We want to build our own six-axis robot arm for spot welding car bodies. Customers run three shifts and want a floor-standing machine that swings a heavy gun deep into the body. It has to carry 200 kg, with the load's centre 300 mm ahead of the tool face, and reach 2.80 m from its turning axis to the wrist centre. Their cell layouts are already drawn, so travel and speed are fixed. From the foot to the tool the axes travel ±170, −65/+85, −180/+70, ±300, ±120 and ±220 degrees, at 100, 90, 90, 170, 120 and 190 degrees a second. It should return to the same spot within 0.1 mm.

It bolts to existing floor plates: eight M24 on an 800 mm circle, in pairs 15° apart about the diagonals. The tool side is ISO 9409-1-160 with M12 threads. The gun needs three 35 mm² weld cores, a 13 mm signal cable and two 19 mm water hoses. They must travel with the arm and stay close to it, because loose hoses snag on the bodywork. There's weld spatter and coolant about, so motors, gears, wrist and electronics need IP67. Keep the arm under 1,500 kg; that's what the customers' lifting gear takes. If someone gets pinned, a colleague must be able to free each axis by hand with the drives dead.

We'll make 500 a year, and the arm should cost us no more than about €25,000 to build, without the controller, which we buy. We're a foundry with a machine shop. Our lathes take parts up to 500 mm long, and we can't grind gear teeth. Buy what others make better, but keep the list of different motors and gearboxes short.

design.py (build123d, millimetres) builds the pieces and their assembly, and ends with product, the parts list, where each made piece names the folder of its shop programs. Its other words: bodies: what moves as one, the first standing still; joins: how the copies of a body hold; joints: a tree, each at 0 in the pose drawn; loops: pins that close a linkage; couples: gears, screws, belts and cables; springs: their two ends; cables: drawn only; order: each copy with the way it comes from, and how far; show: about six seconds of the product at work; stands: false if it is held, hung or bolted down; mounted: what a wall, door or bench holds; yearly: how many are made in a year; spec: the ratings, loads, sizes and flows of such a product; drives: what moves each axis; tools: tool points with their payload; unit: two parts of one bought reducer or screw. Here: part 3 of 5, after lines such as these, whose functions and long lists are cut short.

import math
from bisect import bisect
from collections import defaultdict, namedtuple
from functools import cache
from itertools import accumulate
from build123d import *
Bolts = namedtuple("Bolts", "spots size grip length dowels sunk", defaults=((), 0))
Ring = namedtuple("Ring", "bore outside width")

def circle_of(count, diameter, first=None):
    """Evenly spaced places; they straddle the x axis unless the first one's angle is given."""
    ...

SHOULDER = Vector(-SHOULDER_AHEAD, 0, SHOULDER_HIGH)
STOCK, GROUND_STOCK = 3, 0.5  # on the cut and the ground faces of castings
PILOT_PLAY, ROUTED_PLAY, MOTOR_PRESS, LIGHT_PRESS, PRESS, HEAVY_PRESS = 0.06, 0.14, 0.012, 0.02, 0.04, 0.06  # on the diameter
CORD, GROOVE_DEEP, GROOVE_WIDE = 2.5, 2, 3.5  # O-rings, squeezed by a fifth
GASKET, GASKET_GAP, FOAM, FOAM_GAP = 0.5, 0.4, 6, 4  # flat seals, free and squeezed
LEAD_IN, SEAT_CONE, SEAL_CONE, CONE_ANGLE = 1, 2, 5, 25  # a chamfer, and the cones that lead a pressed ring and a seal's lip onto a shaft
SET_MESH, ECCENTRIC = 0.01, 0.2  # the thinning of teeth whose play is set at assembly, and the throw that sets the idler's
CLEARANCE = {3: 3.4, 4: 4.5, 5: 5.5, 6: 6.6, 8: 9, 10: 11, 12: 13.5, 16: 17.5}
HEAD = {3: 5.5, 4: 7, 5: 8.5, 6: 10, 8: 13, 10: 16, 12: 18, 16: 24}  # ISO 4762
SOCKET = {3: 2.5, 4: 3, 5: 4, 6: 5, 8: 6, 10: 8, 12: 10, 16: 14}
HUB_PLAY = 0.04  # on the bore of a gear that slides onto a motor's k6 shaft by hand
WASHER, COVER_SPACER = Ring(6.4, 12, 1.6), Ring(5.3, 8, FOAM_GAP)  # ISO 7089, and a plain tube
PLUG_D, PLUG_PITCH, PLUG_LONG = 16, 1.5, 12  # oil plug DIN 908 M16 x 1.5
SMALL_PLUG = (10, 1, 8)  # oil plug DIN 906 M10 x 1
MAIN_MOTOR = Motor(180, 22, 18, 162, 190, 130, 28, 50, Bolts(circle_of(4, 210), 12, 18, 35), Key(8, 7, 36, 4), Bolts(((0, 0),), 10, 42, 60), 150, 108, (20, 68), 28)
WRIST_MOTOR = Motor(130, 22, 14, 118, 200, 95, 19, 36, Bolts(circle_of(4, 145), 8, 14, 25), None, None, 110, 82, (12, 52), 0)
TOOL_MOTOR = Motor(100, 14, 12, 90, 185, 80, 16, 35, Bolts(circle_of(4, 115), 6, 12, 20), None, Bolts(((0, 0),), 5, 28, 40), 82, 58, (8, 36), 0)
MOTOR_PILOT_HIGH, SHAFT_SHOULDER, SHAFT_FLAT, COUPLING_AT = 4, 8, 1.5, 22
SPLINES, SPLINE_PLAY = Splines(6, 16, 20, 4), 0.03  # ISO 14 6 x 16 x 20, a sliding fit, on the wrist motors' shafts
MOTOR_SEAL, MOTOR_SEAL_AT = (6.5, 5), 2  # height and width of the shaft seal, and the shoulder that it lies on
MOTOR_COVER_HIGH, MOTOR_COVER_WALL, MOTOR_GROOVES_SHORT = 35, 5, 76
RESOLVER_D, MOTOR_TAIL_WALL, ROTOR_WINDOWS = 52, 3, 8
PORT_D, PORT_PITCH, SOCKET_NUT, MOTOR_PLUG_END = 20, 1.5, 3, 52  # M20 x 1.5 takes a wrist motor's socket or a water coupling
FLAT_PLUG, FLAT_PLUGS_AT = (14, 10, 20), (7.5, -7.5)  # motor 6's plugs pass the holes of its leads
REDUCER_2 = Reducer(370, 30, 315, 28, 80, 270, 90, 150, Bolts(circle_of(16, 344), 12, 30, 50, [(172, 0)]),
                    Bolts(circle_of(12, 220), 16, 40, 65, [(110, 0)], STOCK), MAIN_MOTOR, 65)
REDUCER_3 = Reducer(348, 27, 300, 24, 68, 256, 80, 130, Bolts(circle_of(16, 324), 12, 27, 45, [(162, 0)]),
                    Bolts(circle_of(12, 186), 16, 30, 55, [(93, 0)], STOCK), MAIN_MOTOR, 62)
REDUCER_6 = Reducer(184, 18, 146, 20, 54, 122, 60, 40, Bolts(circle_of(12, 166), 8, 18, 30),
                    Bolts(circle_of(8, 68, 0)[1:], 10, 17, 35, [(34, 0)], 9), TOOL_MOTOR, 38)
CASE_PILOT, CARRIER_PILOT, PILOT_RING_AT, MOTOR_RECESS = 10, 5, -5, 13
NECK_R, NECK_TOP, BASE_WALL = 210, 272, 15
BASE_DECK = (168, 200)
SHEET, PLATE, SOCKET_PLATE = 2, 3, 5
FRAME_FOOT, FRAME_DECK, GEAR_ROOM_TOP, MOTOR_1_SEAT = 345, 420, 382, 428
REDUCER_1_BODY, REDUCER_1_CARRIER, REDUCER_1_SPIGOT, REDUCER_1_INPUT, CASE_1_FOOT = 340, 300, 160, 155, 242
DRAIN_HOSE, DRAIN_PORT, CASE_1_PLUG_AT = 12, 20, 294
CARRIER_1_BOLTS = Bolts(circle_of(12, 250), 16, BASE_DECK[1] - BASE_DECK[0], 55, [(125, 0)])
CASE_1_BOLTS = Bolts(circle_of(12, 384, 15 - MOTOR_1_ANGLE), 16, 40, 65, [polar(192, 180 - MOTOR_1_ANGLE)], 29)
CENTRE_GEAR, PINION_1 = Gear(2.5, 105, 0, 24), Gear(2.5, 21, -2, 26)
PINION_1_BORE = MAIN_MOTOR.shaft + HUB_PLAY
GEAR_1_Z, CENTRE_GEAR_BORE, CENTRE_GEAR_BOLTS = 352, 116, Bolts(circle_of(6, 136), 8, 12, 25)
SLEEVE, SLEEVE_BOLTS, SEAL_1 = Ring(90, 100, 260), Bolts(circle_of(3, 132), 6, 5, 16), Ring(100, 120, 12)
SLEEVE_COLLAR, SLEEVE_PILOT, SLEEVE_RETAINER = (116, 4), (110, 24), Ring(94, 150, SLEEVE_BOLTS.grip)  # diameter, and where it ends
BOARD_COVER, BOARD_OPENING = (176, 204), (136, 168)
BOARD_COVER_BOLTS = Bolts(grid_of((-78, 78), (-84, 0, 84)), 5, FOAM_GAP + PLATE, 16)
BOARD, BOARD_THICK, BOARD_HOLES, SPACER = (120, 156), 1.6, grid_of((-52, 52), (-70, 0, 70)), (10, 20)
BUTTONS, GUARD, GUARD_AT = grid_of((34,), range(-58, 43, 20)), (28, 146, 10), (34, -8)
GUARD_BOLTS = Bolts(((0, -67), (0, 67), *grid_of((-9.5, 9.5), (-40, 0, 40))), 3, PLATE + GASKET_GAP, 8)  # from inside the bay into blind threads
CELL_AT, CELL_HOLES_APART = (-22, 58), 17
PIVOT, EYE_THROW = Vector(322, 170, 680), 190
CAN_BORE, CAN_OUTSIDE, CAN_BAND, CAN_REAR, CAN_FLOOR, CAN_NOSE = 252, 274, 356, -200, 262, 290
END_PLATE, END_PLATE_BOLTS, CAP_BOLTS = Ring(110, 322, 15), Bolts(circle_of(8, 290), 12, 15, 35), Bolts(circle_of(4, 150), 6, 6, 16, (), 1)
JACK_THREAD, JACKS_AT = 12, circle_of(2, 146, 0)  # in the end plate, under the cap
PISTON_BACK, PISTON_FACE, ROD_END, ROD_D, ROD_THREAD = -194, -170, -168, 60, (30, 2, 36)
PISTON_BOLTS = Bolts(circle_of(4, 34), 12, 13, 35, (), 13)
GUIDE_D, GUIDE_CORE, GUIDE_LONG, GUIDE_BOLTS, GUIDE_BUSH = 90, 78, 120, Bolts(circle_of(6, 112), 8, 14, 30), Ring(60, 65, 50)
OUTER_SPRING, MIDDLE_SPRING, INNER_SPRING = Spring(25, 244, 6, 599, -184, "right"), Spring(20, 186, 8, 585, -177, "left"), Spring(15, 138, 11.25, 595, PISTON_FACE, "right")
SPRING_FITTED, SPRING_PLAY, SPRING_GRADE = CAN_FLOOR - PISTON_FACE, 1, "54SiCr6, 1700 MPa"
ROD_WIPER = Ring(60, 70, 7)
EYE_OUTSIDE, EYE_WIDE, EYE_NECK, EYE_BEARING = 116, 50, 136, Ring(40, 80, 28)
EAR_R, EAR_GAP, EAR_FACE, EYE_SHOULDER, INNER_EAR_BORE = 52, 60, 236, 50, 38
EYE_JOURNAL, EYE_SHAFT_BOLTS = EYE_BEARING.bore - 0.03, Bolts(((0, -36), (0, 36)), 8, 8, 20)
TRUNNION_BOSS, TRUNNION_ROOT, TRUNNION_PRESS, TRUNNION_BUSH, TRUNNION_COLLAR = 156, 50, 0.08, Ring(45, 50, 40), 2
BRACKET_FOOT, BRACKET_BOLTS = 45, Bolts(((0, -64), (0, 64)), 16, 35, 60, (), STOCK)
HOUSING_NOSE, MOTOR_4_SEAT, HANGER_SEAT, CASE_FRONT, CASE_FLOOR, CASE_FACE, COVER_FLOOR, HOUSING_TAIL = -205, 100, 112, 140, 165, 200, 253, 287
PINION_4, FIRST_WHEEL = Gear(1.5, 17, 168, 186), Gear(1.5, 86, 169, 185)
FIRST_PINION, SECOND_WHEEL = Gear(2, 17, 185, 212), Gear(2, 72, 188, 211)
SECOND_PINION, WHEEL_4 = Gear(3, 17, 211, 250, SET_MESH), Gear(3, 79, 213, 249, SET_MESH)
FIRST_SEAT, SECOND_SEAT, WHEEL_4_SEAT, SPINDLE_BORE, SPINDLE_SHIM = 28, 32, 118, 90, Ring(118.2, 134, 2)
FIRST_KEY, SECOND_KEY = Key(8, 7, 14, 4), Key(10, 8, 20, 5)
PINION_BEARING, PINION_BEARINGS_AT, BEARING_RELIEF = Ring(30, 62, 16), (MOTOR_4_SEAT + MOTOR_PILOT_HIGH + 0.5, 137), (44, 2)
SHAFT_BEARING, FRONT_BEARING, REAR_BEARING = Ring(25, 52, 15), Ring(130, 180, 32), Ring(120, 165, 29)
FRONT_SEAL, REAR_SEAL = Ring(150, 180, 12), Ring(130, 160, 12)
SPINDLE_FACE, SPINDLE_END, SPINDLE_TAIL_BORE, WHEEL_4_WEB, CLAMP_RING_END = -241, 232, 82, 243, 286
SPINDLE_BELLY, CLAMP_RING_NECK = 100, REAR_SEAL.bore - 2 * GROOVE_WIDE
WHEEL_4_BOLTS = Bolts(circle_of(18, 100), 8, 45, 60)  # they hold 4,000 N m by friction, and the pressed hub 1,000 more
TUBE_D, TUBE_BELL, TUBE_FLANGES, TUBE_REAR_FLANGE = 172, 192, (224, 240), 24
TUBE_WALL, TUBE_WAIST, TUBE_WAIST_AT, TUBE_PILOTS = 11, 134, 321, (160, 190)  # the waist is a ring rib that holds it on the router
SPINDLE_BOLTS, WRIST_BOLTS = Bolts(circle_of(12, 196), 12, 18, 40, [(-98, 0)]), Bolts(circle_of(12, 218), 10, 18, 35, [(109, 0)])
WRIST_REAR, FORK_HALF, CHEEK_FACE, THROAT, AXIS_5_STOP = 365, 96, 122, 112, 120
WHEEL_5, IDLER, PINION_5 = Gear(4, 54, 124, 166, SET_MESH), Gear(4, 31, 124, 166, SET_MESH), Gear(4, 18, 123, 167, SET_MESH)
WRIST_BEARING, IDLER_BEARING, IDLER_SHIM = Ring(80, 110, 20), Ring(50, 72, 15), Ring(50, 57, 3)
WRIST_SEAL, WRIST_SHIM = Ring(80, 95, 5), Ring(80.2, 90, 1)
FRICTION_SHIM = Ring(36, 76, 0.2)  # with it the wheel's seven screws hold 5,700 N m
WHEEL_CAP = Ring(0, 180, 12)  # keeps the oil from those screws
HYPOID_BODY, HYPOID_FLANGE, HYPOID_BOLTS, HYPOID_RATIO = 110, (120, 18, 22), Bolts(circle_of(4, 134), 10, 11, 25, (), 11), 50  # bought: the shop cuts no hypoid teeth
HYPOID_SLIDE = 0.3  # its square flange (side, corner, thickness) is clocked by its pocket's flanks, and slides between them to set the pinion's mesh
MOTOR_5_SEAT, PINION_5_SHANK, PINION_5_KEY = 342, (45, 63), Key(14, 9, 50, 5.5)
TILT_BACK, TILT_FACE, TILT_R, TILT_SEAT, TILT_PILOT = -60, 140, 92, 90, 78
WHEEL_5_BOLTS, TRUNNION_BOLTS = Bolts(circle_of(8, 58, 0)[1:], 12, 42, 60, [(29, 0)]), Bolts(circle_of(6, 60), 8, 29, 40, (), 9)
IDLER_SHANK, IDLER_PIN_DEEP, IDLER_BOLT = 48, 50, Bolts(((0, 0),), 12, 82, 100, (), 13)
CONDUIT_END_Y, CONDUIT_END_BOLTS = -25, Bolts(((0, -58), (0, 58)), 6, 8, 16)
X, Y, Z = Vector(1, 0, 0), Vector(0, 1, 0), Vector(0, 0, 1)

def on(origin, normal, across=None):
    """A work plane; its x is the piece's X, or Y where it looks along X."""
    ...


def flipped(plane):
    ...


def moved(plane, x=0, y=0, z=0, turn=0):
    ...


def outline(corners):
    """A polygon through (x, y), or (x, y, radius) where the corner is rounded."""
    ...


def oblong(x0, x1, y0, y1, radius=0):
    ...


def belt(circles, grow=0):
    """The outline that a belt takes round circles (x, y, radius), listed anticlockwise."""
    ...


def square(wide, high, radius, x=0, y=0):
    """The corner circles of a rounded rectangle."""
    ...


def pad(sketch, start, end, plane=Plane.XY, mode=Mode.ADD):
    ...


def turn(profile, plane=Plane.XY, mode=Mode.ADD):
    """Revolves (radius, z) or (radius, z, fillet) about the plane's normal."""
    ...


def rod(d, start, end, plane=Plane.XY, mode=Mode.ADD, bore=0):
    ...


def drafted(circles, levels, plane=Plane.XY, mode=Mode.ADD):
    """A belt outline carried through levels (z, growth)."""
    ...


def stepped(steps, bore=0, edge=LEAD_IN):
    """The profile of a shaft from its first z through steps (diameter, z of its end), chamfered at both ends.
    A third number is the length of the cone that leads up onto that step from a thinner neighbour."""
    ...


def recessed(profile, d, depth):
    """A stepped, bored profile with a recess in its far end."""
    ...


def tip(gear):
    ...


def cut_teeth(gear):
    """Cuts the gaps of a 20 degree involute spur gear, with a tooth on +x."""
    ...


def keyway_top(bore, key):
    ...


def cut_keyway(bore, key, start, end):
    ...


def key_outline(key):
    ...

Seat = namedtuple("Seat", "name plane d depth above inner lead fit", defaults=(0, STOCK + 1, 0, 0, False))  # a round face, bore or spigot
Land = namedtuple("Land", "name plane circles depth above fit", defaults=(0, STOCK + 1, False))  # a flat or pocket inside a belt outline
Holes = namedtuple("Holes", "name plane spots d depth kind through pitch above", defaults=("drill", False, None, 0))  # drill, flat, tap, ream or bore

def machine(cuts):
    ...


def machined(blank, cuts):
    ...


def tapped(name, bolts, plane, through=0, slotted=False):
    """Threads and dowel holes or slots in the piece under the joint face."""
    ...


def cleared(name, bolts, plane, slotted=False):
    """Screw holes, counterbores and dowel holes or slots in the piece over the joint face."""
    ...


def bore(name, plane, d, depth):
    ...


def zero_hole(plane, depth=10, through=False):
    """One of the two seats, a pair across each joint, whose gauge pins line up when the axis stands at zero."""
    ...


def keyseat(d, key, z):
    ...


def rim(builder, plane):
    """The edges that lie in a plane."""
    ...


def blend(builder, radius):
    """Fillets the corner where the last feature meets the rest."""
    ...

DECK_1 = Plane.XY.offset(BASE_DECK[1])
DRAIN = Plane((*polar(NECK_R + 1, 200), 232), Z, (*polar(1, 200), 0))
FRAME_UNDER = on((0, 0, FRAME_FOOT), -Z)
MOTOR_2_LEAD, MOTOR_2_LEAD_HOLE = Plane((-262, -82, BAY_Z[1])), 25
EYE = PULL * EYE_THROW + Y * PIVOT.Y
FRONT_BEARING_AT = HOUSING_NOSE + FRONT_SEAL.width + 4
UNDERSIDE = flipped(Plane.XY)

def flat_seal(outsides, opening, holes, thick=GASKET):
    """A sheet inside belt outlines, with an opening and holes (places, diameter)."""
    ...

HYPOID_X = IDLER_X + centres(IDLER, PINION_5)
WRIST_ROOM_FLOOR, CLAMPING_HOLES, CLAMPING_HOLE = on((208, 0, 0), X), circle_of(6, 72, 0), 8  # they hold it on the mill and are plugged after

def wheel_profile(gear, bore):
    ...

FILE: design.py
def geared(profile, gear, cuts=(), keyway=None):
    with BuildPart() as wheel:
        turn(profile)
        cut_teeth(gear)
        if keyway:
            cut_keyway(*keyway, min(p[1] for p in profile), max(p[1] for p in profile))
        machine(cuts)
    return wheel.part


def set_screw_hole(size, r, z, wall):
    return Holes("set screw thread", on((r, 0, z), X), [(0, 0)], size, wall, "tap", True)


CENTRE_GEAR_PROFILE = [(CENTRE_GEAR_BORE / 2 + LEAD_IN, 0), (tip(CENTRE_GEAR) / 2, 0), (tip(CENTRE_GEAR) / 2, CENTRE_GEAR.end), (114, CENTRE_GEAR.end),
                       (112, CENTRE_GEAR_BOLTS.grip), (CENTRE_GEAR_BORE / 2, CENTRE_GEAR_BOLTS.grip), (CENTRE_GEAR_BORE / 2, LEAD_IN)]
CENTRE_GEAR_CUTS = cleared("gear", CENTRE_GEAR_BOLTS, Plane.XY)
PINION_1_PROFILE = stepped([PINION_1.start, (tip(PINION_1), PINION_1.end), (45, MOTOR_1_SEAT - GEAR_1_Z - 8)], PINION_1_BORE)
PINION_1_CUTS = [set_screw_hole(6, 22.5, 48, 6)]


def make_centre_gear():
    return geared(CENTRE_GEAR_PROFILE, CENTRE_GEAR, CENTRE_GEAR_CUTS)


def make_axis_1_pinion():
    return geared(PINION_1_PROFILE, PINION_1, PINION_1_CUTS, (MAIN_MOTOR.shaft, MAIN_MOTOR.key))


PINION_4_JOURNAL, PINION_4_COLLAR, PINION_4_NECK = PINION_BEARING.bore + MOTOR_PRESS, 37, (21, PINION_BEARINGS_AT[1] + PINION_BEARING.width)
PINION_4_MOUTH, PINION_4_SPLINES = PINION_BEARINGS_AT[0], (PINION_BEARINGS_AT[0] + 3, MOTOR_4_SEAT + WRIST_MOTOR.reach + 1)
PINION_4_PROFILE = [*stepped([PINION_4_MOUTH, (PINION_4_JOURNAL, PINION_4_MOUTH + PINION_BEARING.width), (PINION_4_COLLAR, PINION_BEARINGS_AT[1]), (PINION_4_JOURNAL, PINION_4_NECK[1], LEAD_IN / 2),
                              (PINION_4_NECK[0], PINION_4.start), (tip(PINION_4), PINION_4.end)], edge=0.5)[:-1],
                    (0, PINION_4_SPLINES[1] + 6), (SPLINES.minor / 2, PINION_4_SPLINES[1] + 6), (SPLINES.minor / 2, PINION_4_SPLINES[0] + 2.5),
                    (SPLINES.major / 2 + 0.5, PINION_4_SPLINES[0]), (SPLINES.major / 2 + 0.5, PINION_4_MOUTH)]


def spline_section(play=0):
    """The hub's, or with play the shaft's, which is centred on its minor diameter."""
    r, half = SPLINES.major / 2 - 10 * play, (SPLINES.width - play) / 2
    return (Face(Wire.make_circle((SPLINES.minor - play) / 2)) + [Rot(0, 0, 360 * k / SPLINES.count) * oblong(0, r, -half, half) for k in range(SPLINES.count)]).face()


def make_axis_4_pinion():
    """Its own two bearings take the tooth force, 2.5 kN on the nearer one at the rated torque; the motor's splines give it torque alone."""
    with BuildPart() as pinion:
        add(geared(PINION_4_PROFILE, PINION_4))
        pad(spline_section(), *PINION_4_SPLINES, mode=Mode.SUBTRACT)
    return pinion.part


def countershaft_profile(pinion, seat, press):
    journal = SHAFT_BEARING.bore + LIGHT_PRESS
    return stepped([CASE_FLOOR - SHAFT_BEARING.width + 1, (journal, CASE_FLOOR), (seat + press, pinion.start, LEAD_IN), (tip(pinion), pinion.end),
                    (seat, COVER_FLOOR), (journal, COVER_FLOOR + SHAFT_BEARING.width - 1)])


FIRST_SHAFT_CUTS = [keyseat(FIRST_SEAT, FIRST_KEY, FIRST_WHEEL.end - 2 - FIRST_KEY.length / 2)]
SECOND_SHAFT_CUTS = [keyseat(SECOND_SEAT, SECOND_KEY, SECOND_WHEEL.end - 2 - SECOND_KEY.length / 2)]
WHEEL_4_HUB = CASE_FLOOR + SPINDLE_SHIM.width
WHEEL_4_PROFILE = [*recessed(stepped([WHEEL_4_HUB, (SPINDLE_SHIM.outside, WHEEL_4.start), (tip(WHEEL_4), WHEEL_4.end)], SPINDLE_TAIL_BORE), REAR_SEAL.bore + PILOT_PLAY, WHEEL_4.end - WHEEL_4_WEB)[:-2],
                   (SPINDLE_TAIL_BORE / 2, SPINDLE_END), (WHEEL_4_SEAT / 2, SPINDLE_END), (WHEEL_4_SEAT / 2, WHEEL_4_HUB + LEAD_IN), (WHEEL_4_SEAT / 2 + LEAD_IN, WHEEL_4_HUB)]
WHEEL_4_CUTS = cleared("web", WHEEL_4_BOLTS._replace(grip=WHEEL_4_WEB - SPINDLE_END), Plane.XY.offset(SPINDLE_END))


def make_first_countershaft():
    return geared(countershaft_profile(FIRST_PINION, FIRST_SEAT, PRESS), FIRST_PINION, FIRST_SHAFT_CUTS)


def make_second_countershaft():
    return geared(countershaft_profile(SECOND_PINION, SECOND_SEAT, HEAVY_PRESS), SECOND_PINION, SECOND_SHAFT_CUTS)


def make_first_wheel():
    return geared(wheel_profile(FIRST_WHEEL, FIRST_SEAT), FIRST_WHEEL, keyway=(FIRST_SEAT, FIRST_KEY))


def make_second_wheel():
    return geared(wheel_profile(SECOND_WHEEL, SECOND_SEAT), SECOND_WHEEL, keyway=(SECOND_SEAT, SECOND_KEY))


def make_axis_4_wheel():
    return geared(WHEEL_4_PROFILE, WHEEL_4, WHEEL_4_CUTS)


SPINDLE_STEPS = [SPINDLE_FACE - CARRIER_PILOT, (TUBE_PILOTS[0] - ROUTED_PLAY, SPINDLE_FACE), (TUBE_FLANGES[0], SPINDLE_FACE + SPINDLE_BOLTS.grip), (FRONT_SEAL.bore, FRONT_BEARING_AT, SEAL_CONE),
                 (FRONT_BEARING.bore + PRESS, FRONT_BEARING_AT + FRONT_BEARING.width + SEAT_CONE, SEAT_CONE), (124, CASE_FLOOR - REAR_BEARING.width - 4, SEAT_CONE),
                 (REAR_BEARING.bore + PRESS, CASE_FLOOR, SEAT_CONE), (WHEEL_4_SEAT + HEAVY_PRESS, SPINDLE_END)]
CONDUIT_END_FACE, SPINDLE_JOINT = on((CONDUIT_END_Y, 0, SPINDLE_STEPS[0]), -Z), on((0, 0, SPINDLE_FACE), -Z)
SPINDLE_CUTS = [Holes("tube screw holes", SPINDLE_JOINT, SPINDLE_BOLTS.spots, CLEARANCE[SPINDLE_BOLTS.size], SPINDLE_BOLTS.grip, through=True), tapped("tube", SPINDLE_BOLTS, SPINDLE_JOINT)[1],
                *tapped("wheel", WHEEL_4_BOLTS, Plane.XY.offset(SPINDLE_END)), *tapped("conduit end", CONDUIT_END_BOLTS, CONDUIT_END_FACE),
                zero_hole(on((TUBE_FLANGES[0] / 2, 0, SPINDLE_FACE + SPINDLE_BOLTS.grip / 2), X))]


def spindle_inside():
    """The core; the wall is thinner between the bearings, and the tail is thicker, for the wheel's screws."""
    with BuildPart() as room:
        turn([(0, SPINDLE_FACE - 40), (SPINDLE_BORE / 2, SPINDLE_FACE - 40), (SPINDLE_BORE / 2, -140), (SPINDLE_BELLY / 2, -110), (SPINDLE_BELLY / 2, 100), (SPINDLE_BORE / 2, 130),
              (SPINDLE_BORE / 2, SPINDLE_END - 70), (SPINDLE_TAIL_BORE / 2, SPINDLE_END - 40), (SPINDLE_TAIL_BORE / 2, SPINDLE_END + 40), (0, SPINDLE_END + 40)])
    return room.part


def spindle_outside():
    """The casting, with stock all over."""
    (start, (spigot, _), (flange, back), (seal, shoulder, _), (seat, end, _), *_), shaft = SPINDLE_STEPS, SPINDLE_STEPS[5][0]
    with BuildPart() as spindle:
        turn([(0, start - STOCK), (spigot / 2 + STOCK, start - STOCK), (spigot / 2 + STOCK, SPINDLE_FACE - STOCK), (flange / 2 + STOCK, SPINDLE_FACE - STOCK),
              (flange / 2 + STOCK, back + STOCK), (seal / 2 + STOCK, back + STOCK), (seal / 2 + STOCK, shoulder + STOCK), (seat / 2 + STOCK, shoulder + 12),
              (seat / 2 + STOCK, end), (shaft / 2 + STOCK, end + 12), (shaft / 2 + STOCK, SPINDLE_END + STOCK), (0, SPINDLE_END + STOCK)])
    return spindle.part


def make_spindle():
    with BuildPart() as spindle:
        turn(stepped(SPINDLE_STEPS))
        add(spindle_inside(), mode=Mode.SUBTRACT)
        machine(SPINDLE_CUTS)
    return spindle.part


def turned(profile, cuts=()):
    with BuildPart() as piece:
        turn(profile)
        machine(cuts)
    return piece.part


CLAMP_RING_FLOOR = SPINDLE_END + WHEEL_4_BOLTS.grip - WHEEL_4_WEB
CLAMP_RING_PROFILE = recessed(stepped([0, (CLAMP_RING_NECK, GROOVE_DEEP), (REAR_SEAL.bore, GROOVE_DEEP + 1), (REAR_SEAL.bore, CLAMP_RING_END - WHEEL_4_WEB - 1, SEAL_CONE),
                                       (REAR_SEAL.bore - 4, CLAMP_RING_END - WHEEL_4_WEB)], SPINDLE_TAIL_BORE, 0.5), 116, CLAMP_RING_END - WHEEL_4_WEB - CLAMP_RING_FLOOR)
CLAMP_RING_CUTS = cleared("ring", WHEEL_4_BOLTS._replace(grip=CLAMP_RING_FLOOR), Plane.XY)


def make_clamp_ring():
    """Clamps the wheel's web to the spindle's end, and runs in the rear seal; an O-ring round its neck seals it to the web, outside the screws."""
    return turned(CLAMP_RING_PROFILE, CLAMP_RING_CUTS)


# The axis 5 pieces' z is the distance from the middle of the wrist
PILOT_5, JOURNAL_5 = (TILT_PILOT - PILOT_PLAY, TILT_SEAT + 5), (WRIST_BEARING.bore + PRESS, CHEEK_FACE, 3)
WHEEL_5_FOOT, WHEEL_5_FLOOR, WHEEL_CAP_SEAT = TILT_SEAT + FRICTION_SHIM.width, TILT_SEAT + WHEEL_5_BOLTS.grip, WHEEL_5.end - WHEEL_CAP.width
WHEEL_5_PROFILE = [*stepped([WHEEL_5_FOOT, PILOT_5, JOURNAL_5, (90, WHEEL_5.start), (tip(WHEEL_5), WHEEL_5.end)])[:-2],
                   (WHEEL_CAP.outside / 2 + LEAD_IN, WHEEL_5.end), (WHEEL_CAP.outside / 2, WHEEL_5.end - LEAD_IN), (WHEEL_CAP.outside / 2, WHEEL_CAP_SEAT), (86, WHEEL_CAP_SEAT),
                   (84, 144), (40, 144), (40, WHEEL_5_FLOOR), (0, WHEEL_5_FLOOR), (0, WHEEL_5_FOOT)]
WHEEL_5_CUTS = cleared("wheel", WHEEL_5_BOLTS, Plane.XY.offset(TILT_SEAT))
TRUNNION_PROFILE = stepped([TILT_SEAT, PILOT_5, (JOURNAL_5[0], CHEEK_FACE + WRIST_SHIM.width, JOURNAL_5[2]), (90, TILT_SEAT + TRUNNION_BOLTS.grip + TRUNNION_BOLTS.sunk)], 36)
TRUNNION_CUTS = cleared("trunnion", TRUNNION_BOLTS, Plane.XY.offset(TILT_SEAT))
IDLER_BEARINGS_AT = (CHEEK_FACE + IDLER_SHIM.width, CHEEK_FACE + 3 * IDLER_SHIM.width + IDLER_BEARING.width)
IDLER_RIB, IDLER_SHOULDER, IDLER_SEAT = IDLER_BEARINGS_AT[0] + IDLER_BEARING.width, IDLER_BEARINGS_AT[1] + IDLER_BEARING.width, IDLER_BEARING.outside - PRESS
IDLER_PROFILE = [*wheel_profile(IDLER, IDLER_SEAT)[:-2], (IDLER_SEAT / 2, IDLER_BEARINGS_AT[1]), (32.5, IDLER_BEARINGS_AT[1]), (32.5, IDLER_RIB), (IDLER_SEAT / 2, IDLER_RIB), *wheel_profile(IDLER, IDLER_SEAT)[-2:]]
IDLER_PIN_FOOT, IDLER_PIN_HEAD = Plane.XY.offset(CHEEK_FACE - IDLER_PIN_DEEP), Plane.XY.offset(IDLER_SHOULDER + 6)
IDLER_PIN_SHANK, IDLER_PIN_JOURNAL = (IDLER_SHANK - 0.03, CHEEK_FACE + 0.5), IDLER_BEARING.bore - 0.03
IDLER_PIN_PROFILE = stepped([IDLER_PIN_FOOT.origin.Z, (IDLER_PIN_SHANK[0] + 2 * ECCENTRIC + 0.1, IDLER_PIN_SHANK[1]), (IDLER_PIN_JOURNAL, IDLER_SHOULDER, SEAT_CONE), (IDLER_SHIM.outside, IDLER_PIN_HEAD.origin.Z)])
IDLER_PIN_CUTS = [*cleared("pin", IDLER_BOLT, IDLER_PIN_FOOT), Holes("spanner holes", IDLER_PIN_HEAD, circle_of(2, 36), 5, 6)]
PINION_5_PROFILE = stepped([PINION_5_SHANK[1], (PINION_5_SHANK[0] + PRESS, PINION_5.start), (tip(PINION_5), PINION_5.end)])
PINION_5_CUTS = [keyseat(PINION_5_SHANK[0], PINION_5_KEY, PINION_5_SHANK[1] + 3 + PINION_5_KEY.length / 2)]


def make_axis_5_wheel():
    return geared(WHEEL_5_PROFILE, WHEEL_5, WHEEL_5_CUTS)


def make_idler():
    return geared(IDLER_PROFILE, IDLER)


def make_axis_5_pinion():
    return geared(PINION_5_PROFILE, PINION_5, PINION_5_CUTS)


def make_idler_pin():
    """Its shank is eccentric: a pin spanner turns it until the idler meshes closely with the wheel."""
    with BuildPart() as pin:
        turn(IDLER_PIN_PROFILE)
        rod(IDLER_SHIM.outside, IDLER_PIN_FOOT.origin.Z, IDLER_PIN_SHANK[1], Plane((0, ECCENTRIC, 0)), Mode.SUBTRACT, IDLER_PIN_SHANK[0])
        machine(IDLER_PIN_CUTS)
    return pin.part


def make_wrist_trunnion():
    return turned(TRUNNION_PROFILE, TRUNNION_CUTS)


CABLE_SLEEVE_PROFILE = stepped([0, SLEEVE_COLLAR, (SLEEVE_PILOT[0] - ROUTED_PLAY, SLEEVE_PILOT[1], SEAT_CONE), (SLEEVE.outside, SLEEVE.width - 2, SEAL_CONE), (SLEEVE.outside - 4, SLEEVE.width)], SLEEVE.bore)


def make_cable_sleeve():
    return turned(CABLE_SLEEVE_PROFILE)


def make_sleeve_retainer():
    with BuildPart() as retainer:
        rod(SLEEVE_RETAINER.outside, 0, SLEEVE_RETAINER.width, bore=SLEEVE_RETAINER.bore)
        with Locations(*SLEEVE_BOLTS.spots):
            Hole(CLEARANCE[SLEEVE_BOLTS.size] / 2)
    return retainer.part


# ======== Balancer

EYE_Z = (PIVOT - SHOULDER - EYE).length
CAN_BACK, CAN_FRONT = on((0, 0, CAN_REAR), -Z), Plane.XY.offset(CAN_NOSE)
TRUNNION_FACES = [on((0, way * TRUNNION_BOSS, 0), Y * way) for way in (-1, 1)]
NESTED = [(OUTER_SPRING, MIDDLE_SPRING), (MIDDLE_SPRING, INNER_SPRING)]


def balancer_housing_outside():
    r, band = CAN_OUTSIDE / 2, CAN_BAND / 2
    with BuildPart() as can:
        turn([(0, CAN_REAR - STOCK), (band - 14, CAN_REAR - STOCK), (band, CAN_REAR + 12, 24), (band, -104, 36), (r, -62, 40), (r, 262, 26), (70, 280, 10), (68, CAN_NOSE + STOCK), (0, CAN_NOSE + STOCK)])
        for face in TRUNNION_FACES:
            turn([(0, -40), (43, -40), (40, STOCK), (0, STOCK)], face)
            blend(can, 8)
    return can.part


def balancer_housing_inside():
    r, guide = CAN_BORE / 2, GUIDE_CORE / 2
    steps = [(inner.outside / 2 + 2 * SPRING_PLAY, spring.seat + SPRING_FITTED) for outer, inner in NESTED for spring in (outer, inner)]  # each centres a spring
    with BuildPart() as room:
        turn([(0, CAN_REAR - 20), (r, CAN_REAR - 20), (r, -164), (CAN_BAND / 2 - 14, -160, 10), (CAN_BAND / 2 - 14, -110, 20), (r, -68, 40), (r, OUTER_SPRING.seat + SPRING_FITTED, 4),
              *steps, (guide, CAN_FLOOR), (guide, CAN_NOSE + 20), (0, CAN_NOSE + 20)])
    return room.part


BALANCER_HOUSING_CUTS = [
    Seat("end plate face", CAN_BACK, CAN_BAND), *tapped("end plate", END_PLATE_BOLTS, CAN_BACK),
    Seat("nose face", CAN_FRONT, 144), bore("guide seat", CAN_FRONT, GUIDE_D, CAN_NOSE - CAN_FLOOR + 1), *tapped("guide", GUIDE_BOLTS, CAN_FRONT, CAN_NOSE - CAN_FLOOR),
    *(cut for face in TRUNNION_FACES for cut in (Seat("trunnion face", face, 86), Holes("trunnion bore", face, [(0, 0)], TRUNNION_ROOT, 34, "bore", True))),
]


def make_balancer_housing():
    return machined(balancer_housing_outside() - balancer_housing_inside(), BALANCER_HOUSING_CUTS)


CAP_THREADS = tapped("cap", CAP_BOLTS, Plane.XY.offset(END_PLATE.width), END_PLATE.width)


def end_plate_blank():
    with BuildPart() as plate:
        rod(END_PLATE.outside, 0, END_PLATE.width, bore=END_PLATE.bore)
    return plate.part


END_PLATE_CUTS = [*CAP_THREADS, *cleared("plate", END_PLATE_BOLTS, Plane.XY), Holes("jack threads", Plane.XY.offset(END_PLATE.width), JACKS_AT, JACK_THREAD, END_PLATE.width, "tap", True)]


def make_end_plate():
    return machined(end_plate_blank(), END_PLATE_CUTS)


CAP_PROFILE = [(62, 0), (85, 0), (85, 6), (84, 7), (66, 7), (42, 20), (0, 20), (0, 16), (40, 16), (62, 4)]
CAP_CUTS = cleared("cap", CAP_BOLTS, Plane.XY)
PISTON_HUB = INNER_SPRING.outside / 2 - INNER_SPRING.wire - SPRING_PLAY
PISTON_PROFILE = [(0, PISTON_BACK), (OUTER_SPRING.outside / 2 - 1, PISTON_BACK), (OUTER_SPRING.outside / 2, PISTON_BACK + 1), (OUTER_SPRING.outside / 2, OUTER_SPRING.seat),
                  *((outer.outside / 2 - outer.wire - SPRING_PLAY, spring.seat) for outer, inner in NESTED for spring in (outer, inner)),
                  (PISTON_HUB, PISTON_FACE), (PISTON_HUB, PISTON_FACE + 12), (PISTON_HUB - 4, PISTON_FACE + 18),
                  (ROD_D / 2 + LEAD_IN, PISTON_FACE + 18), (ROD_D / 2, PISTON_FACE + 18 - LEAD_IN), (ROD_D / 2, ROD_END), (0, ROD_END)]
PISTON_CUTS = cleared("piston", PISTON_BOLTS, on((0, 0, ROD_END), -Z))
ROD_SHOULDER = round(EYE_Z - EYE_NECK, 2)
ROD_PROFILE = stepped([ROD_END, (ROD_D - PILOT_PLAY, ROD_SHOULDER)])
ROD_CUTS = [*tapped("piston", PISTON_BOLTS, on((0, 0, ROD_END), -Z)), Holes("eye thread", Plane.XY.offset(ROD_SHOULDER), [(0, 0)], ROD_THREAD[0], ROD_THREAD[2] + 4, "tap", pitch=ROD_THREAD[1])]
GUIDE_PROFILE = recessed(stepped([-GUIDE_LONG, (GUIDE_D - 6, CAN_FLOOR - CAN_NOSE), (GUIDE_D - PILOT_PLAY, 0, SEAT_CONE), (130, GUIDE_BOLTS.grip)], GUIDE_BUSH.outside), *ROD_WIPER[1:])
GUIDE_CUTS = cleared("guide", GUIDE_BOLTS, Plane.XY)
TRUNNION_PIN_PROFILE = stepped([-29, (TRUNNION_ROOT + TRUNNION_PRESS, 0), (60, TRUNNION_COLLAR - 0.3), (TRUNNION_BUSH.bore - PILOT_PLAY, TRUNNION_COLLAR + TRUNNION_BUSH.width)])
TRUNNION_PIN_END = Plane.XY.offset(TRUNNION_COLLAR + TRUNNION_BUSH.width)
TRUNNION_PIN_CUTS = [Holes("nipple thread", TRUNNION_PIN_END, [(0, 0)], 6, 9, "tap"), Holes("grease way", TRUNNION_PIN_END, [(0, 0)], 4, TRUNNION_BUSH.width / 2 + 3),
                     Holes("grease outlet", on((TRUNNION_BUSH.bore / 2, 0, TRUNNION_COLLAR + TRUNNION_BUSH.width / 2), X), [(0, 0)], 3, TRUNNION_BUSH.bore / 2, above=1)]
EYE_SHAFT_PROFILE = stepped([108 - EAR_FACE, (INNER_EAR_BORE - 0.03, PIVOT.Y - EYE_BEARING.width / 2 - EAR_FACE), (EYE_JOURNAL, PIVOT.Y + EYE_BEARING.width / 2 - EAR_FACE, SEAT_CONE),
                             (EYE_SHOULDER - 0.03, 0, SEAT_CONE), (88, EYE_SHAFT_BOLTS.grip)])
EYE_SHAFT_CUTS = cleared("shaft", EYE_SHAFT_BOLTS, Plane.XY)


def make_balancer_cap():
    return turned(CAP_PROFILE, CAP_CUTS)


def make_piston():
    return turned(PISTON_PROFILE, PISTON_CUTS)


def make_pull_rod():
    return turned(ROD_PROFILE, ROD_CUTS)


def make_guide_sleeve():
    return turned(GUIDE_PROFILE, GUIDE_CUTS)


def make_trunnion_pin():
    return turned(TRUNNION_PIN_PROFILE, TRUNNION_PIN_CUTS)


def make_eye_shaft():
    return turned(EYE_SHAFT_PROFILE, EYE_SHAFT_CUTS)


def spring_body(spring):
    with BuildPart() as coil:
        rod(spring.outside, 0, SPRING_FITTED, bore=spring.outside - 2 * spring.wire)
    return coil.part


def make_outer_spring():
    return spring_body(OUTER_SPRING)


def make_middle_spring():
    return spring_body(MIDDLE_SPRING)


def make_inner_spring():
    return spring_body(INNER_SPRING)


# The eye's z runs from its bearing into the rod
EYE_SIDE = on((0, EYE_WIDE / 2, 0), Y)
EYE_SHANK = [(ROD_D / 2, EYE_NECK), (13, EYE_NECK), (13, EYE_NECK + 5), (ROD_THREAD[0] / 2, EYE_NECK + 5), (ROD_THREAD[0] / 2, EYE_NECK + ROD_THREAD[2] - 2), (13, EYE_NECK + ROD_THREAD[2])]


def rod_eye_blank():
    with BuildPart() as eye:
        r, half, inner = EYE_OUTSIDE / 2, EYE_WIDE / 2, 30
        turn([(inner + 1, -half), (r - 1, -half, 8), (r, 0), (r - 1, half, 8), (inner + 1, half), (inner, 0)], on((0, 0, 0), Y))
        turn([(0, 42), (24, 42), (24, 70, 20), (ROD_D / 2, 95, 20), (ROD_D / 2, EYE_NECK + STOCK), (18, EYE_NECK + STOCK), (18, EYE_SHANK[-1][1] + STOCK), (0, EYE_SHANK[-1][1] + STOCK)])
    return eye.part


ROD_EYE_CUTS = [Seat("shoulder bore", EYE_SIDE, 70, EYE_WIDE + 1, above=1), bore("bearing seat", EYE_SIDE, EYE_BEARING.outside - PRESS, (EYE_WIDE + EYE_BEARING.width) / 2)]


def make_rod_eye():
    with BuildPart() as eye:
        add(rod_eye_blank())
        turn([(40, EYE_NECK), *EYE_SHANK[1:], (0, EYE_SHANK[-1][1]), (0, 200), (40, 200)], mode=Mode.SUBTRACT)
        machine(ROD_EYE_CUTS)
    return eye.part


BRACKET_SIDES = [Plane((way * TRUNNION_BUSH.width / 2, 0, BRACKET_FOOT), Y, X * way) for way in (1, -1)]


def trunnion_bracket_blank():
    ear, top, half, r = BRACKET_BOLTS.grip + BRACKET_BOLTS.sunk, BRACKET_FOOT + 42, TRUNNION_BUSH.width / 2, TRUNNION_BUSH.outside / 2 - STOCK
    side = outline([(-84, -STOCK), (84, -STOCK), (84, ear, 3), (42, ear, 7), (42, top, 42), (-42, top, 42), (-42, ear, 7), (-84, ear, 3)])
    with BuildPart() as bracket:
        extrude(Plane.YZ * side, half - 1, both=True, taper=1.5)
        turn([(0, -half - STOCK), (35, -half - STOCK), (37, 0), (35, half + STOCK), (0, half + STOCK)], BRACKET_SIDES[0].offset(-half))
        turn([(0, -30), (r, -30), (r - 1, 0), (r, 30), (0, 30)], BRACKET_SIDES[0].offset(-half), Mode.SUBTRACT)
    return bracket.part


TRUNNION_BRACKET_CUTS = [Land("foot", UNDERSIDE, square(50, 180, 10)), *(Seat("boss", side, 80) for side in BRACKET_SIDES),
                         bore("bush seat", BRACKET_SIDES[0], TRUNNION_BUSH.outside, TRUNNION_BUSH.width + 1), *cleared("bracket", BRACKET_BOLTS, Plane.XY)]


def make_trunnion_bracket():
    return machined(trunnion_bracket_blank(), TRUNNION_BRACKET_CUTS)


# ======== Covers and boards

def motor_outline(motor, grow=0):
    """The corner circles of a motor's eight-sided body, which leaves the way to its screws free."""
    flat, slant = motor.body / 2 + grow - 8, (math.hypot(*motor.bolts.spots[0]) - HEAD[motor.bolts.size] / 2 - 3 + grow - 8) * math.sqrt(2)
    return [(*tuple(moved(Plane.XY, turn=90 * k).from_local_coords((flat, way * (slant - flat))))[:2], 8) for k in range(4) for way in (-1, 1)]


def motor_cover_bolts(motor):
    return Bolts(circle_of(4, 2 * math.hypot(*motor.bolts.spots[0]) - HEAD[motor.bolts.size] - 26), 5, MOTOR_COVER_HIGH - 5, 40, (), 5)


def motor_cover_room(motor):
    return min(motor.body / 2 - 8, round(math.hypot(*motor_cover_bolts(motor).spots[0])) - 6)


def motor_cover_blank(motor):
    with BuildPart() as cover:
        drafted(motor_outline(motor), [(-2, 0), (MOTOR_COVER_HIGH, -1.5)])
        fillet(rim(cover, Plane.XY.offset(MOTOR_COVER_HIGH)), 3)
        r = motor_cover_room(motor)
        turn([(0, -2), (r, -2), (r - 2, MOTOR_COVER_HIGH - MOTOR_COVER_WALL, 4), (0, MOTOR_COVER_HIGH - MOTOR_COVER_WALL)], mode=Mode.SUBTRACT)
    return cover.part


def motor_cover_cuts(motor):
    socket = Holes("socket thread", Plane.XY.offset(MOTOR_COVER_HIGH), [(0, 0)], PORT_D, MOTOR_COVER_WALL, "tap", True, PORT_PITCH)
    return [Seat("joint face", UNDERSIDE, 1.3 * motor.body), *cleared("cover", motor_cover_bolts(motor), Plane.XY)] + [socket] * (motor is WRIST_MOTOR)


def make_main_motor_cover():
    return machined(motor_cover_blank(MAIN_MOTOR), motor_cover_cuts(MAIN_MOTOR))


def make_wrist_motor_cover():
    return machined(motor_cover_blank(WRIST_MOTOR), motor_cover_cuts(WRIST_MOTOR))


def motor_gasket(motor):
    bolts = motor_cover_bolts(motor)
    return flat_seal([motor_outline(motor)], None, [([(0, 0)], 2 * motor_cover_room(motor)), (bolts.spots, CLEARANCE[bolts.size])])


def make_main_motor_gasket():
    return motor_gasket(MAIN_MOTOR)


def make_wrist_motor_gasket():
    return motor_gasket(WRIST_MOTOR)


BUTTON_HOLE = 9
GUARD_BACK = moved(UNDERSIDE, GUARD_AT[0], -GUARD_AT[1])
GUARD_HOLES = [tuple(moved(GUARD_BACK, *spot).origin)[:2] for spot in GUARD_BOLTS.spots]


def make_board_cover():
    with BuildPart() as cover:
        pad(belt(square(*BOARD_COVER, 12)), 0, PLATE)
        for spots, d in ((BOARD_COVER_BOLTS.spots, CLEARANCE[5]), ((*BOARD_HOLES, *GUARD_HOLES), CLEARANCE[3]), (BUTTONS, BUTTON_HOLE)):
            with Locations(*spots):
                Hole(d / 2)
    return cover.part


def make_cover_gasket():
    return flat_seal([square(*BOARD_COVER, 12)], square(*BOARD_OPENING, 8), [(BOARD_COVER_BOLTS.spots, COVER_SPACER.outside)], FOAM)


def make_button_membrane():
    return flat_seal([square(*GUARD[:2], 8, *GUARD_AT)], None, [(GUARD_HOLES, CLEARANCE[GUARD_BOLTS.size])])


GUARD_CUTS = [Holes("finger wells", Plane.XY.offset(GUARD[2]), BUTTONS, 17, GUARD[2], through=True), *tapped("guard", GUARD_BOLTS, GUARD_BACK)]


def button_guard_outline():
    return belt(square(*GUARD[:2], 8, *GUARD_AT))


def make_button_guard():
    with BuildPart() as guard:
        pad(button_guard_outline(), 0, GUARD[2])
        machine(GUARD_CUTS)
    return guard.part


def bare_board(*holes):
    with BuildPart() as board:
        pad(oblong(-BOARD[0] / 2, BOARD[0] / 2, -BOARD[1] / 2, BOARD[1] / 2), 0, BOARD_THICK)
        with Locations(*BOARD_HOLES, *holes):
            Hole(1.6)
    return board.part


def make_brake_release_board():
    return bare_board()


def make_measurement_board():
    return bare_board(*((CELL_AT[0] + way * CELL_HOLES_APART / 2, CELL_AT[1]) for way in (-1, 1)))


# ======== Bought units

def motor_bays(motor):
    """Where along a motor its bearings, stack, brake and resolver lie."""
    end = motor.length + motor.tail
    return {"front": (3, 17), "stack": (22, end - 76), "rear": (end - 70, end - 56), "brake": (end - 52, end - 22), "resolver": (end - 18, end - 2)}


def brake_radius(motor):
    return motor.body / 2 - 15


def motor_seal(motor):
    """The shaft seal, whose lip faces the gear oil and keeps it from windings and brake."""
    shaft, (high, wide) = motor.shaft + 6, MOTOR_SEAL
    return Ring(shaft, shaft + 2 * high, wide)


def motor_threads(motor):
    return [] if motor is TOOL_MOTOR else tapped("cover", motor_cover_bolts(motor), Plane.XY.offset(motor.length))


FLAT_SOCKETS = [on((TOOL_MOTOR.body / 2, y, TOOL_MOTOR.length - 1 - FLAT_PLUG[2] / 2), X) for y in FLAT_PLUGS_AT]


def flat_plug_nose():
    return outline([(-5, -7), (2, -7), (5, -4), (5, 7), (-5, 7)])  # the cut corner is its key


def flat_plug():
    wide, thick, long = FLAT_PLUG
    with BuildPart() as plug:
        pad(belt(square(wide, long, 2)), 0, thick)
        pad(flat_plug_nose(), -5, 0)
    return plug.part

def motor_housing(motor):
    bays, r, seat, side = motor_bays(motor), motor.stator / 2, motor.shaft + 4, motor.body / 2
    brake, resolver, end = brake_radius(motor), RESOLVER_D / 2, motor.length + motor.tail
    with BuildPart() as housing:
        pad(belt(square(motor.flange, motor.flange, motor.corner)), 0, motor.plate)
        pad(belt(motor_outline(motor)), motor.plate, motor.length)
        if motor.tail:  # its brake and resolver reach into the hollow cover
            rod(2 * (brake + MOTOR_TAIL_WALL), motor.length, bays["resolver"][0] + MOTOR_TAIL_WALL)
            rod(2 * (resolver + MOTOR_TAIL_WALL), motor.length, end)
        for k in range(4):  # cooling grooves
            for across in (-0.3 * side, 0.3 * side):
                pad(oblong(side - 3, side, across - 0.09 * side, across + 0.09 * side), motor.plate + 8, motor.length - MOTOR_GROOVES_SHORT, moved(Plane.XY, turn=90 * k), Mode.SUBTRACT)
        if motor is TOOL_MOTOR:  # its two sockets lie behind the tilting body, under its cover
            for face in FLAT_SOCKETS:
                pad(flat_plug_nose(), -6, 0, face, Mode.SUBTRACT)
        rod(motor.pilot - PILOT_PLAY, -MOTOR_PILOT_HIGH, 0)
        rod(motor.pilot + 5 + 2 * GROOVE_WIDE, 0, GROOVE_DEEP, bore=motor.pilot + 5, mode=Mode.SUBTRACT)  # O-ring groove
        hole = motor.shaft / 2 + 3.5
        turn([(0, -5), (hole, -5), (hole, bays["front"][0]), (seat, bays["front"][0]), (seat, bays["front"][1]), (r, bays["front"][1]), (r, bays["rear"][0]), (seat, bays["rear"][0]), (seat, bays["brake"][0]),
              (brake, bays["brake"][0]), (brake, bays["resolver"][0]), (resolver, bays["resolver"][0]), (resolver, end - 1), (0, end - 1)], mode=Mode.SUBTRACT)
        rod(motor_seal(motor).outside, -MOTOR_PILOT_HIGH, MOTOR_SEAL_AT, mode=Mode.SUBTRACT)
        if motor is WRIST_MOTOR:  # its pilot meets only the outer ring of the pinion's bearing
            rod(BEARING_RELIEF[0], -MOTOR_PILOT_HIGH, MOTOR_SEAL_AT - MOTOR_SEAL[1], mode=Mode.SUBTRACT)
        machine(cleared("flange", motor.bolts, Plane.XY) + motor_threads(motor))
    return housing.part


def motor_ring(motor, bay):
    shaft = motor.shaft + 6
    outside, hole = {"stack": (motor.stator, motor.rotor + 1), "front": (2 * motor.shaft + 8, shaft + 0.06), "brake": (2 * brake_radius(motor), shaft + 1), "resolver": (RESOLVER_D, shaft + 1)}[bay]
    with BuildPart() as ring:
        rod(outside, *motor_bays(motor)[bay], bore=hole)
    return ring.part


def shaft_end(motor):
    return on((0, 0, -motor.reach), -Z)


def shaft_threads(motor):
    return tapped("shaft", motor.draw, shaft_end(motor)) if motor.draw else []  # centre hole DIN 332-2


def motor_rotor(motor):
    stack, splined = motor_bays(motor)["stack"], motor is WRIST_MOTOR
    end = [-MOTOR_PILOT_HIGH] if splined else [-motor.reach, (motor.shaft + MOTOR_PRESS, -SHAFT_SHOULDER)]
    with BuildPart() as rotor:
        if splined:
            pad(spline_section(SPLINE_PLAY), -motor.reach, 0)
            turn(stepped([-motor.reach, (SPLINES.major + 1, 0)], edge=3), mode=Mode.INTERSECT)
        turn(stepped([*end, (motor.shaft + 6, stack[0] + 6), (motor.rotor, stack[1] - 6), (motor.shaft + 6, motor.length + motor.tail - 3)]))
        window, circle = motor.windows
        for spot in circle_of(ROTOR_WINDOWS, circle):  # windows in its laminations keep it light
            rod(window, *stack, moved(Plane.XY, *spot), Mode.SUBTRACT)
        if motor.key:
            pad(oblong(0, keyway_top(motor.shaft, motor.key) - 0.3, -motor.key.width / 2, motor.key.width / 2), 3 - motor.reach, 3 - motor.reach + motor.key.length)
        elif not splined:
            pad(oblong(motor.shaft / 2 - SHAFT_FLAT, 20, -10, 10), -motor.reach, -SHAFT_SHOULDER, mode=Mode.SUBTRACT)
        machine(shaft_threads(motor))
    return rotor.part


CONNECTOR_AT = (MAIN_MOTOR.body / 2 + 20, 112, 182)


def motor_connector():
    out, start, end = CONNECTOR_AT
    with BuildPart() as plug:
        turn([(0, start), (11, start), (12, start + 14), (17, start + 16), (17, end, 10), (0, end)], Plane((out, 0, 0)))
        pad(oblong(MAIN_MOTOR.body / 2, out, -15, 15), end - 36, end - 6)
    return plug.part


def reducer_input(reducer):
    """The input gear that comes loose with a reducer, in its motor's coordinates; it slides over the shaft's key or flat, and a screw clamps it to the shoulder."""
    motor, end = reducer.motor, reducer.motor_at + reducer.face / 2
    with BuildPart() as gear:
        turn(stepped([-end, (motor.shaft + 14, -SHAFT_SHOULDER)]))
        rod(motor.shaft + HUB_PLAY, -motor.reach - 1, 0, mode=Mode.SUBTRACT)
        if motor.key:
            cut_keyway(motor.shaft, motor.key, -motor.reach - 1, 0)
        else:
            pad(oblong(motor.shaft / 2 - SHAFT_FLAT + 0.02, motor.shaft / 2 + 1, -5, 5), -motor.reach - 1, -COUPLING_AT)
        machine(cleared("draw", motor.draw._replace(sunk=end - motor.reach - motor.draw.grip), shaft_end(motor)))
    return gear.part


HYPOID_COLLAR = (42, 30, 44)  # diameter, and from where to where it lies behind the output's axis


def hypoid_input():
    with BuildPart() as hub:
        turn(stepped([HYPOID_X + 20.3 - MOTOR_5_SEAT, (WRIST_MOTOR.shaft + 14, -COUPLING_AT)]))
        rod(*HYPOID_COLLAR, Plane.XY.offset(HYPOID_X - MOTOR_5_SEAT))
        pad(spline_section(), -WRIST_MOTOR.reach - 1, 0, mode=Mode.SUBTRACT)
    return hub.part


def output_seal(carrier):
    return lip_seal(Ring(carrier, carrier + 12, 7))


def main_bearing(reducer):
    return Ring(reducer.carrier + 0.1, reducer.carrier + (reducer.body - reducer.carrier) * 0.6, round(reducer.front / 4))


def main_bearings_at(reducer):
    return -CASE_PILOT, reducer.front - 12 - main_bearing(reducer).width


def carrier_threads(reducer):
    return tapped("carrier", reducer.carrier_bolts, Plane.XY.offset(reducer.face))


MOTOR_6_FACE = on((0, 0, -REDUCER_6.motor_at), -Z)
MOTOR_6_THREADS = tapped("motor 6", TOOL_MOTOR.bolts, MOTOR_6_FACE)
CASE_6_PORTS = [on((0, way * REDUCER_6.outside / 2, REDUCER_6.flange / 2), Y * way).offset(-0.5) for way in (-1, 1)]  # fill above and drain below, between the screws
CASE_6_THREADS = [Holes("oil plug thread", port, [(0, 0)], SMALL_PLUG[0], SMALL_PLUG[2], "tap", pitch=SMALL_PLUG[1], above=1) for port in CASE_6_PORTS]


def pilot_groove(d, face=0):
    rod(d + 2, -GROOVE_WIDE / 2, GROOVE_WIDE / 2, Plane.XY.offset(face + PILOT_RING_AT), Mode.SUBTRACT, d - 2 * GROOVE_DEEP)


def reducer_case(reducer):
    r, bearing = reducer.body / 2, main_bearing(reducer)
    with BuildPart() as case:
        turn([(reducer.carrier / 2 + 0.5, -reducer.back), (r - 6, -reducer.back), (r - 6, -CASE_PILOT), (r - PILOT_PLAY / 2, -CASE_PILOT), (r - PILOT_PLAY / 2, 0), (reducer.outside / 2, 0),
              (reducer.outside / 2, reducer.flange), (r, reducer.flange), (r, reducer.front, 2), (reducer.carrier / 2 + 0.5, reducer.front)])
        for z in main_bearings_at(reducer):
            rod(bearing.outside, z + 2, z + 2 + bearing.width, mode=Mode.SUBTRACT)
        rod(reducer.carrier + 12, reducer.front - 7, reducer.front, mode=Mode.SUBTRACT)
        pilot_groove(reducer.body)
        if reducer is REDUCER_6:  # comes with its motor flange and oil ports
            rod(reducer.body - 12, -reducer.motor_at, -reducer.back, bore=34)
            machine([bore("pilot", MOTOR_6_FACE, TOOL_MOTOR.pilot, MOTOR_PILOT_HIGH + 1), *MOTOR_6_THREADS])
            machine(CASE_6_THREADS)
            machine([Holes("oil way", port, [(0, 0)], 5, (reducer.outside - reducer.carrier) / 2) for port in CASE_6_PORTS])
        machine(cleared("case", reducer.case_bolts, Plane.XY))
    return case.part


def reducer_carrier(reducer):
    with BuildPart() as carrier:
        turn(stepped([1 - reducer.back, (reducer.carrier, reducer.face), (reducer.spigot - PILOT_PLAY, reducer.face + CARRIER_PILOT)]))
        rod(reducer.motor.shaft + 15, -reducer.back, reducer.face / 2 + 1, mode=Mode.SUBTRACT)
        machine(carrier_threads(reducer))
    return carrier.part


CARRIER_1_THREADS = tapped("carrier", CARRIER_1_BOLTS, flipped(DECK_1))
INPUT_1_THREADS = tapped("centre gear", CENTRE_GEAR_BOLTS, Plane.XY.offset(GEAR_1_Z))
BEARING_1, BEARINGS_1_AT = Ring(REDUCER_1_CARRIER + 0.1, 326, 22), (CASE_1_FOOT + 10, 310)
CASE_1_PLUG = on((0, 3 - NECK_R, CASE_1_PLUG_AT), -Y)
DRAIN_FLOOR = DRAIN.offset(REDUCER_1_CARRIER / 2 - DRAIN_PORT - NECK_R - 1)


def reducer_1_carrier():
    with BuildPart() as carrier:
        turn(stepped([BASE_DECK[1] - CARRIER_PILOT, (REDUCER_1_SPIGOT - PILOT_PLAY, BASE_DECK[1]), (REDUCER_1_CARRIER, 334)], 110))
        rod(REDUCER_1_INPUT + 1, 290, 340, mode=Mode.SUBTRACT)
        rod(DRAIN_HOSE, 0, DRAIN_PORT + 1, DRAIN_FLOOR, Mode.SUBTRACT)
        rod(SEAL_1.outside, 0, SEAL_1.width, DECK_1.offset(-CARRIER_PILOT), Mode.SUBTRACT)
        machine(CARRIER_1_THREADS)
    return carrier.part


def reducer_1_case():
    r, hole, under = REDUCER_1_BODY / 2, REDUCER_1_CARRIER / 2 + 0.5, FRAME_FOOT - CASE_1_BOLTS.grip - CASE_1_BOLTS.sunk
    with BuildPart() as case:
        turn([(hole, CASE_1_FOOT), (r, CASE_1_FOOT), (r, under), (NECK_R, under, 3), (NECK_R, FRAME_FOOT), (r - PILOT_PLAY / 2, FRAME_FOOT), (r - PILOT_PLAY / 2, FRAME_FOOT + 4),
              (REDUCER_1_INPUT / 2 + 0.05, FRAME_FOOT + 4), (REDUCER_1_INPUT / 2 + 0.05, 335), (hole, 335)])
        for z in BEARINGS_1_AT:
            rod(BEARING_1.outside, z, z + BEARING_1.width, mode=Mode.SUBTRACT)
        rod(REDUCER_1_CARRIER + 12, CASE_1_FOOT, CASE_1_FOOT + 7, mode=Mode.SUBTRACT)
        turn([(0, -PLUG_LONG), (PLUG_D / 2, -PLUG_LONG), (PLUG_D / 2, 0), (13, 0), (13, 10), (0, 10)], CASE_1_PLUG, Mode.SUBTRACT)
        machine(cleared("case", CASE_1_BOLTS, FRAME_UNDER))
    return case.part


def reducer_1_plug():
    return turned(stepped([-PLUG_LONG, (PLUG_D, 0), (24, 4)]))


def reducer_1_input():
    return turned(stepped([291, (REDUCER_1_INPUT, GEAR_1_Z), (CENTRE_GEAR_BORE - PILOT_PLAY, GEAR_1_Z + 6)], 106), INPUT_1_THREADS)


def hypoid_case():
    side, corner, thick = HYPOID_FLANGE
    seat = CHEEK_FACE - thick
    with BuildPart() as case:
        drafted(square(side, side, corner + 1), [(seat, -LEAD_IN), (seat + LEAD_IN, -PILOT_PLAY / 2), (CHEEK_FACE, -PILOT_PLAY / 2)])
        turn(stepped([-48, (HYPOID_BODY - HYPOID_SLIDE, CHEEK_FACE)]))
        rod(75.1, 24, CHEEK_FACE, mode=Mode.SUBTRACT)
        rod(WRIST_MOTOR.shaft + 14.1, -20, 60, on((0, 0, 0), X), Mode.SUBTRACT)
        rod(HYPOID_COLLAR[0] + 0.1, HYPOID_COLLAR[1] - 0.05, HYPOID_COLLAR[2] + 0.05, on((0, 0, 0), X), Mode.SUBTRACT)
        rod(41, -17, 30, mode=Mode.SUBTRACT)
        pilot_groove(HYPOID_BODY, seat)
        machine(cleared("gearbox", HYPOID_BOLTS, Plane.XY.offset(seat)))
    return case.part


def hypoid_output():
    with BuildPart() as output:
        turn(stepped([-16, (40, 24.1), (75, PINION_5.start)]))
        rod(PINION_5_SHANK[0], PINION_5_SHANK[1] - 1, PINION_5.start, mode=Mode.SUBTRACT)
        cut_keyway(PINION_5_SHANK[0], PINION_5_KEY, PINION_5_SHANK[1] - 1, PINION_5.start)
    return output.part


def ring(size, part=None):
    """A bush, shim or seal; or the "inner" or "outer" ring of a bearing, each with its half of the rollers."""
    middle = size.bore + 0.4 * (size.outside - size.bore)
    return turned(stepped([0, (middle - 0.06 if part == "inner" else size.outside, size.width)], middle if part == "outer" else size.bore, 0.6 if size.width > 5 else 0.1))


def ball_ring(size, part):
    """A ring of a ball bearing; the balls go with the inner one, and run in the outer one's groove."""
    wall = (size.outside - size.bore) / 2
    with BuildPart() as race:
        add(ring(size, part))
        with Locations(Z * size.width / 2):
            Torus((size.bore + wall) / 2, 0.3 * wall + 0.03 * (part == "outer"), mode=Mode.SUBTRACT if part == "outer" else Mode.ADD)
    return race.part


def lip_seal(size):
    r, outer = size.bore / 2, size.outside / 2
    return turned([(r + 1, 0), (outer, 0), (outer, size.width), (outer - 2, size.width), (outer - 2, 2), (r + 3, 2), (r + 2, size.width - 2), (r - 0.2, size.width - 2)])


def wheel_cap():
    r, high = WHEEL_CAP.outside / 2, WHEEL_CAP.width
    return turned([(r - 3, 0), (r - 0.5, 0), (r, 1.5), (r, high, 1), (0, high), (0, high - 2), (r - 3, high - 2)])


O_RINGS = {"Main motor": MAIN_MOTOR.pilot + 6, "Wrist motor": WRIST_MOTOR.pilot + 6, "Tool motor": TOOL_MOTOR.pilot + 6, "Hypoid gearbox": HYPOID_BODY - 2 * GROOVE_DEEP,
           "Clamp ring": CLAMP_RING_NECK, **{f"Reducer {axis}": reducer.body - 2 * GROOVE_DEEP for axis, reducer in ((2, REDUCER_2), (3, REDUCER_3), (6, REDUCER_6))}}


def o_ring(unit):
    with BuildPart() as cord:
        Torus((O_RINGS[unit] + CORD) / 2, CORD / 2)
    return cord.part


def parallel_key(key):
    with BuildPart() as bar:
        pad(belt(key_outline(key)), -key.seat, key.height - key.seat)
    return bar.part


def hexagon(across):
    return outline(circle_of(6, across / math.cos(math.pi / 6)))


def cap_screw(size, length):
    with BuildPart() as screw:
        turn(stepped([-length, (size, 0), (HEAD[size], size)], edge=size / 10))
        pad(hexagon(SOCKET[size]), 0.45 * size, size, mode=Mode.SUBTRACT)
    return screw.part


def washer(size):
    with BuildPart() as disc:
        rod(size.outside, 0, size.width, bore=size.bore)
    return disc.part


def friction_shim():
    with BuildPart() as foil:
        add(washer(FRICTION_SHIM))
        with Locations(*WHEEL_5_BOLTS.spots, *WHEEL_5_BOLTS.dowels):
            Hole(CLEARANCE[WHEEL_5_BOLTS.size] / 2)
    return foil.part


def pierced(profile, face):
    """A split rubber plug with a hole for each lead that passes its face."""
    with BuildPart() as plug:
        turn(profile)
        for lead in cables:
            for at in (face.to_local_coords(point) for _, point, _ in lead["through"]):
                if abs(at.Z) < 0.01 and at.length < max(r for r, *_ in profile):
                    with Locations(at):
                        Hole(lead["d"] / 2)
    return plug.part


def grommet():
    r = MOTOR_2_LEAD_HOLE / 2
    return pierced([(0, -14), (r - 1, -14), (r + 0.3, -10), (r + 0.3, 0), (r + 4, 0), (r + 4, 4, 2), (0, 4)], MOTOR_2_LEAD)


def lead_seal(face, hole, squeeze):
    return pierced(stepped([-14, (hole + 2 * squeeze, 0)], edge=1.5 * squeeze), face)


def blanking_plug():
    return turned(stepped([-10, (CLAMPING_HOLE + 1, 0), (12, 2)], edge=0.8))


LUG_BARREL = on((24, 0, 4.4), X)
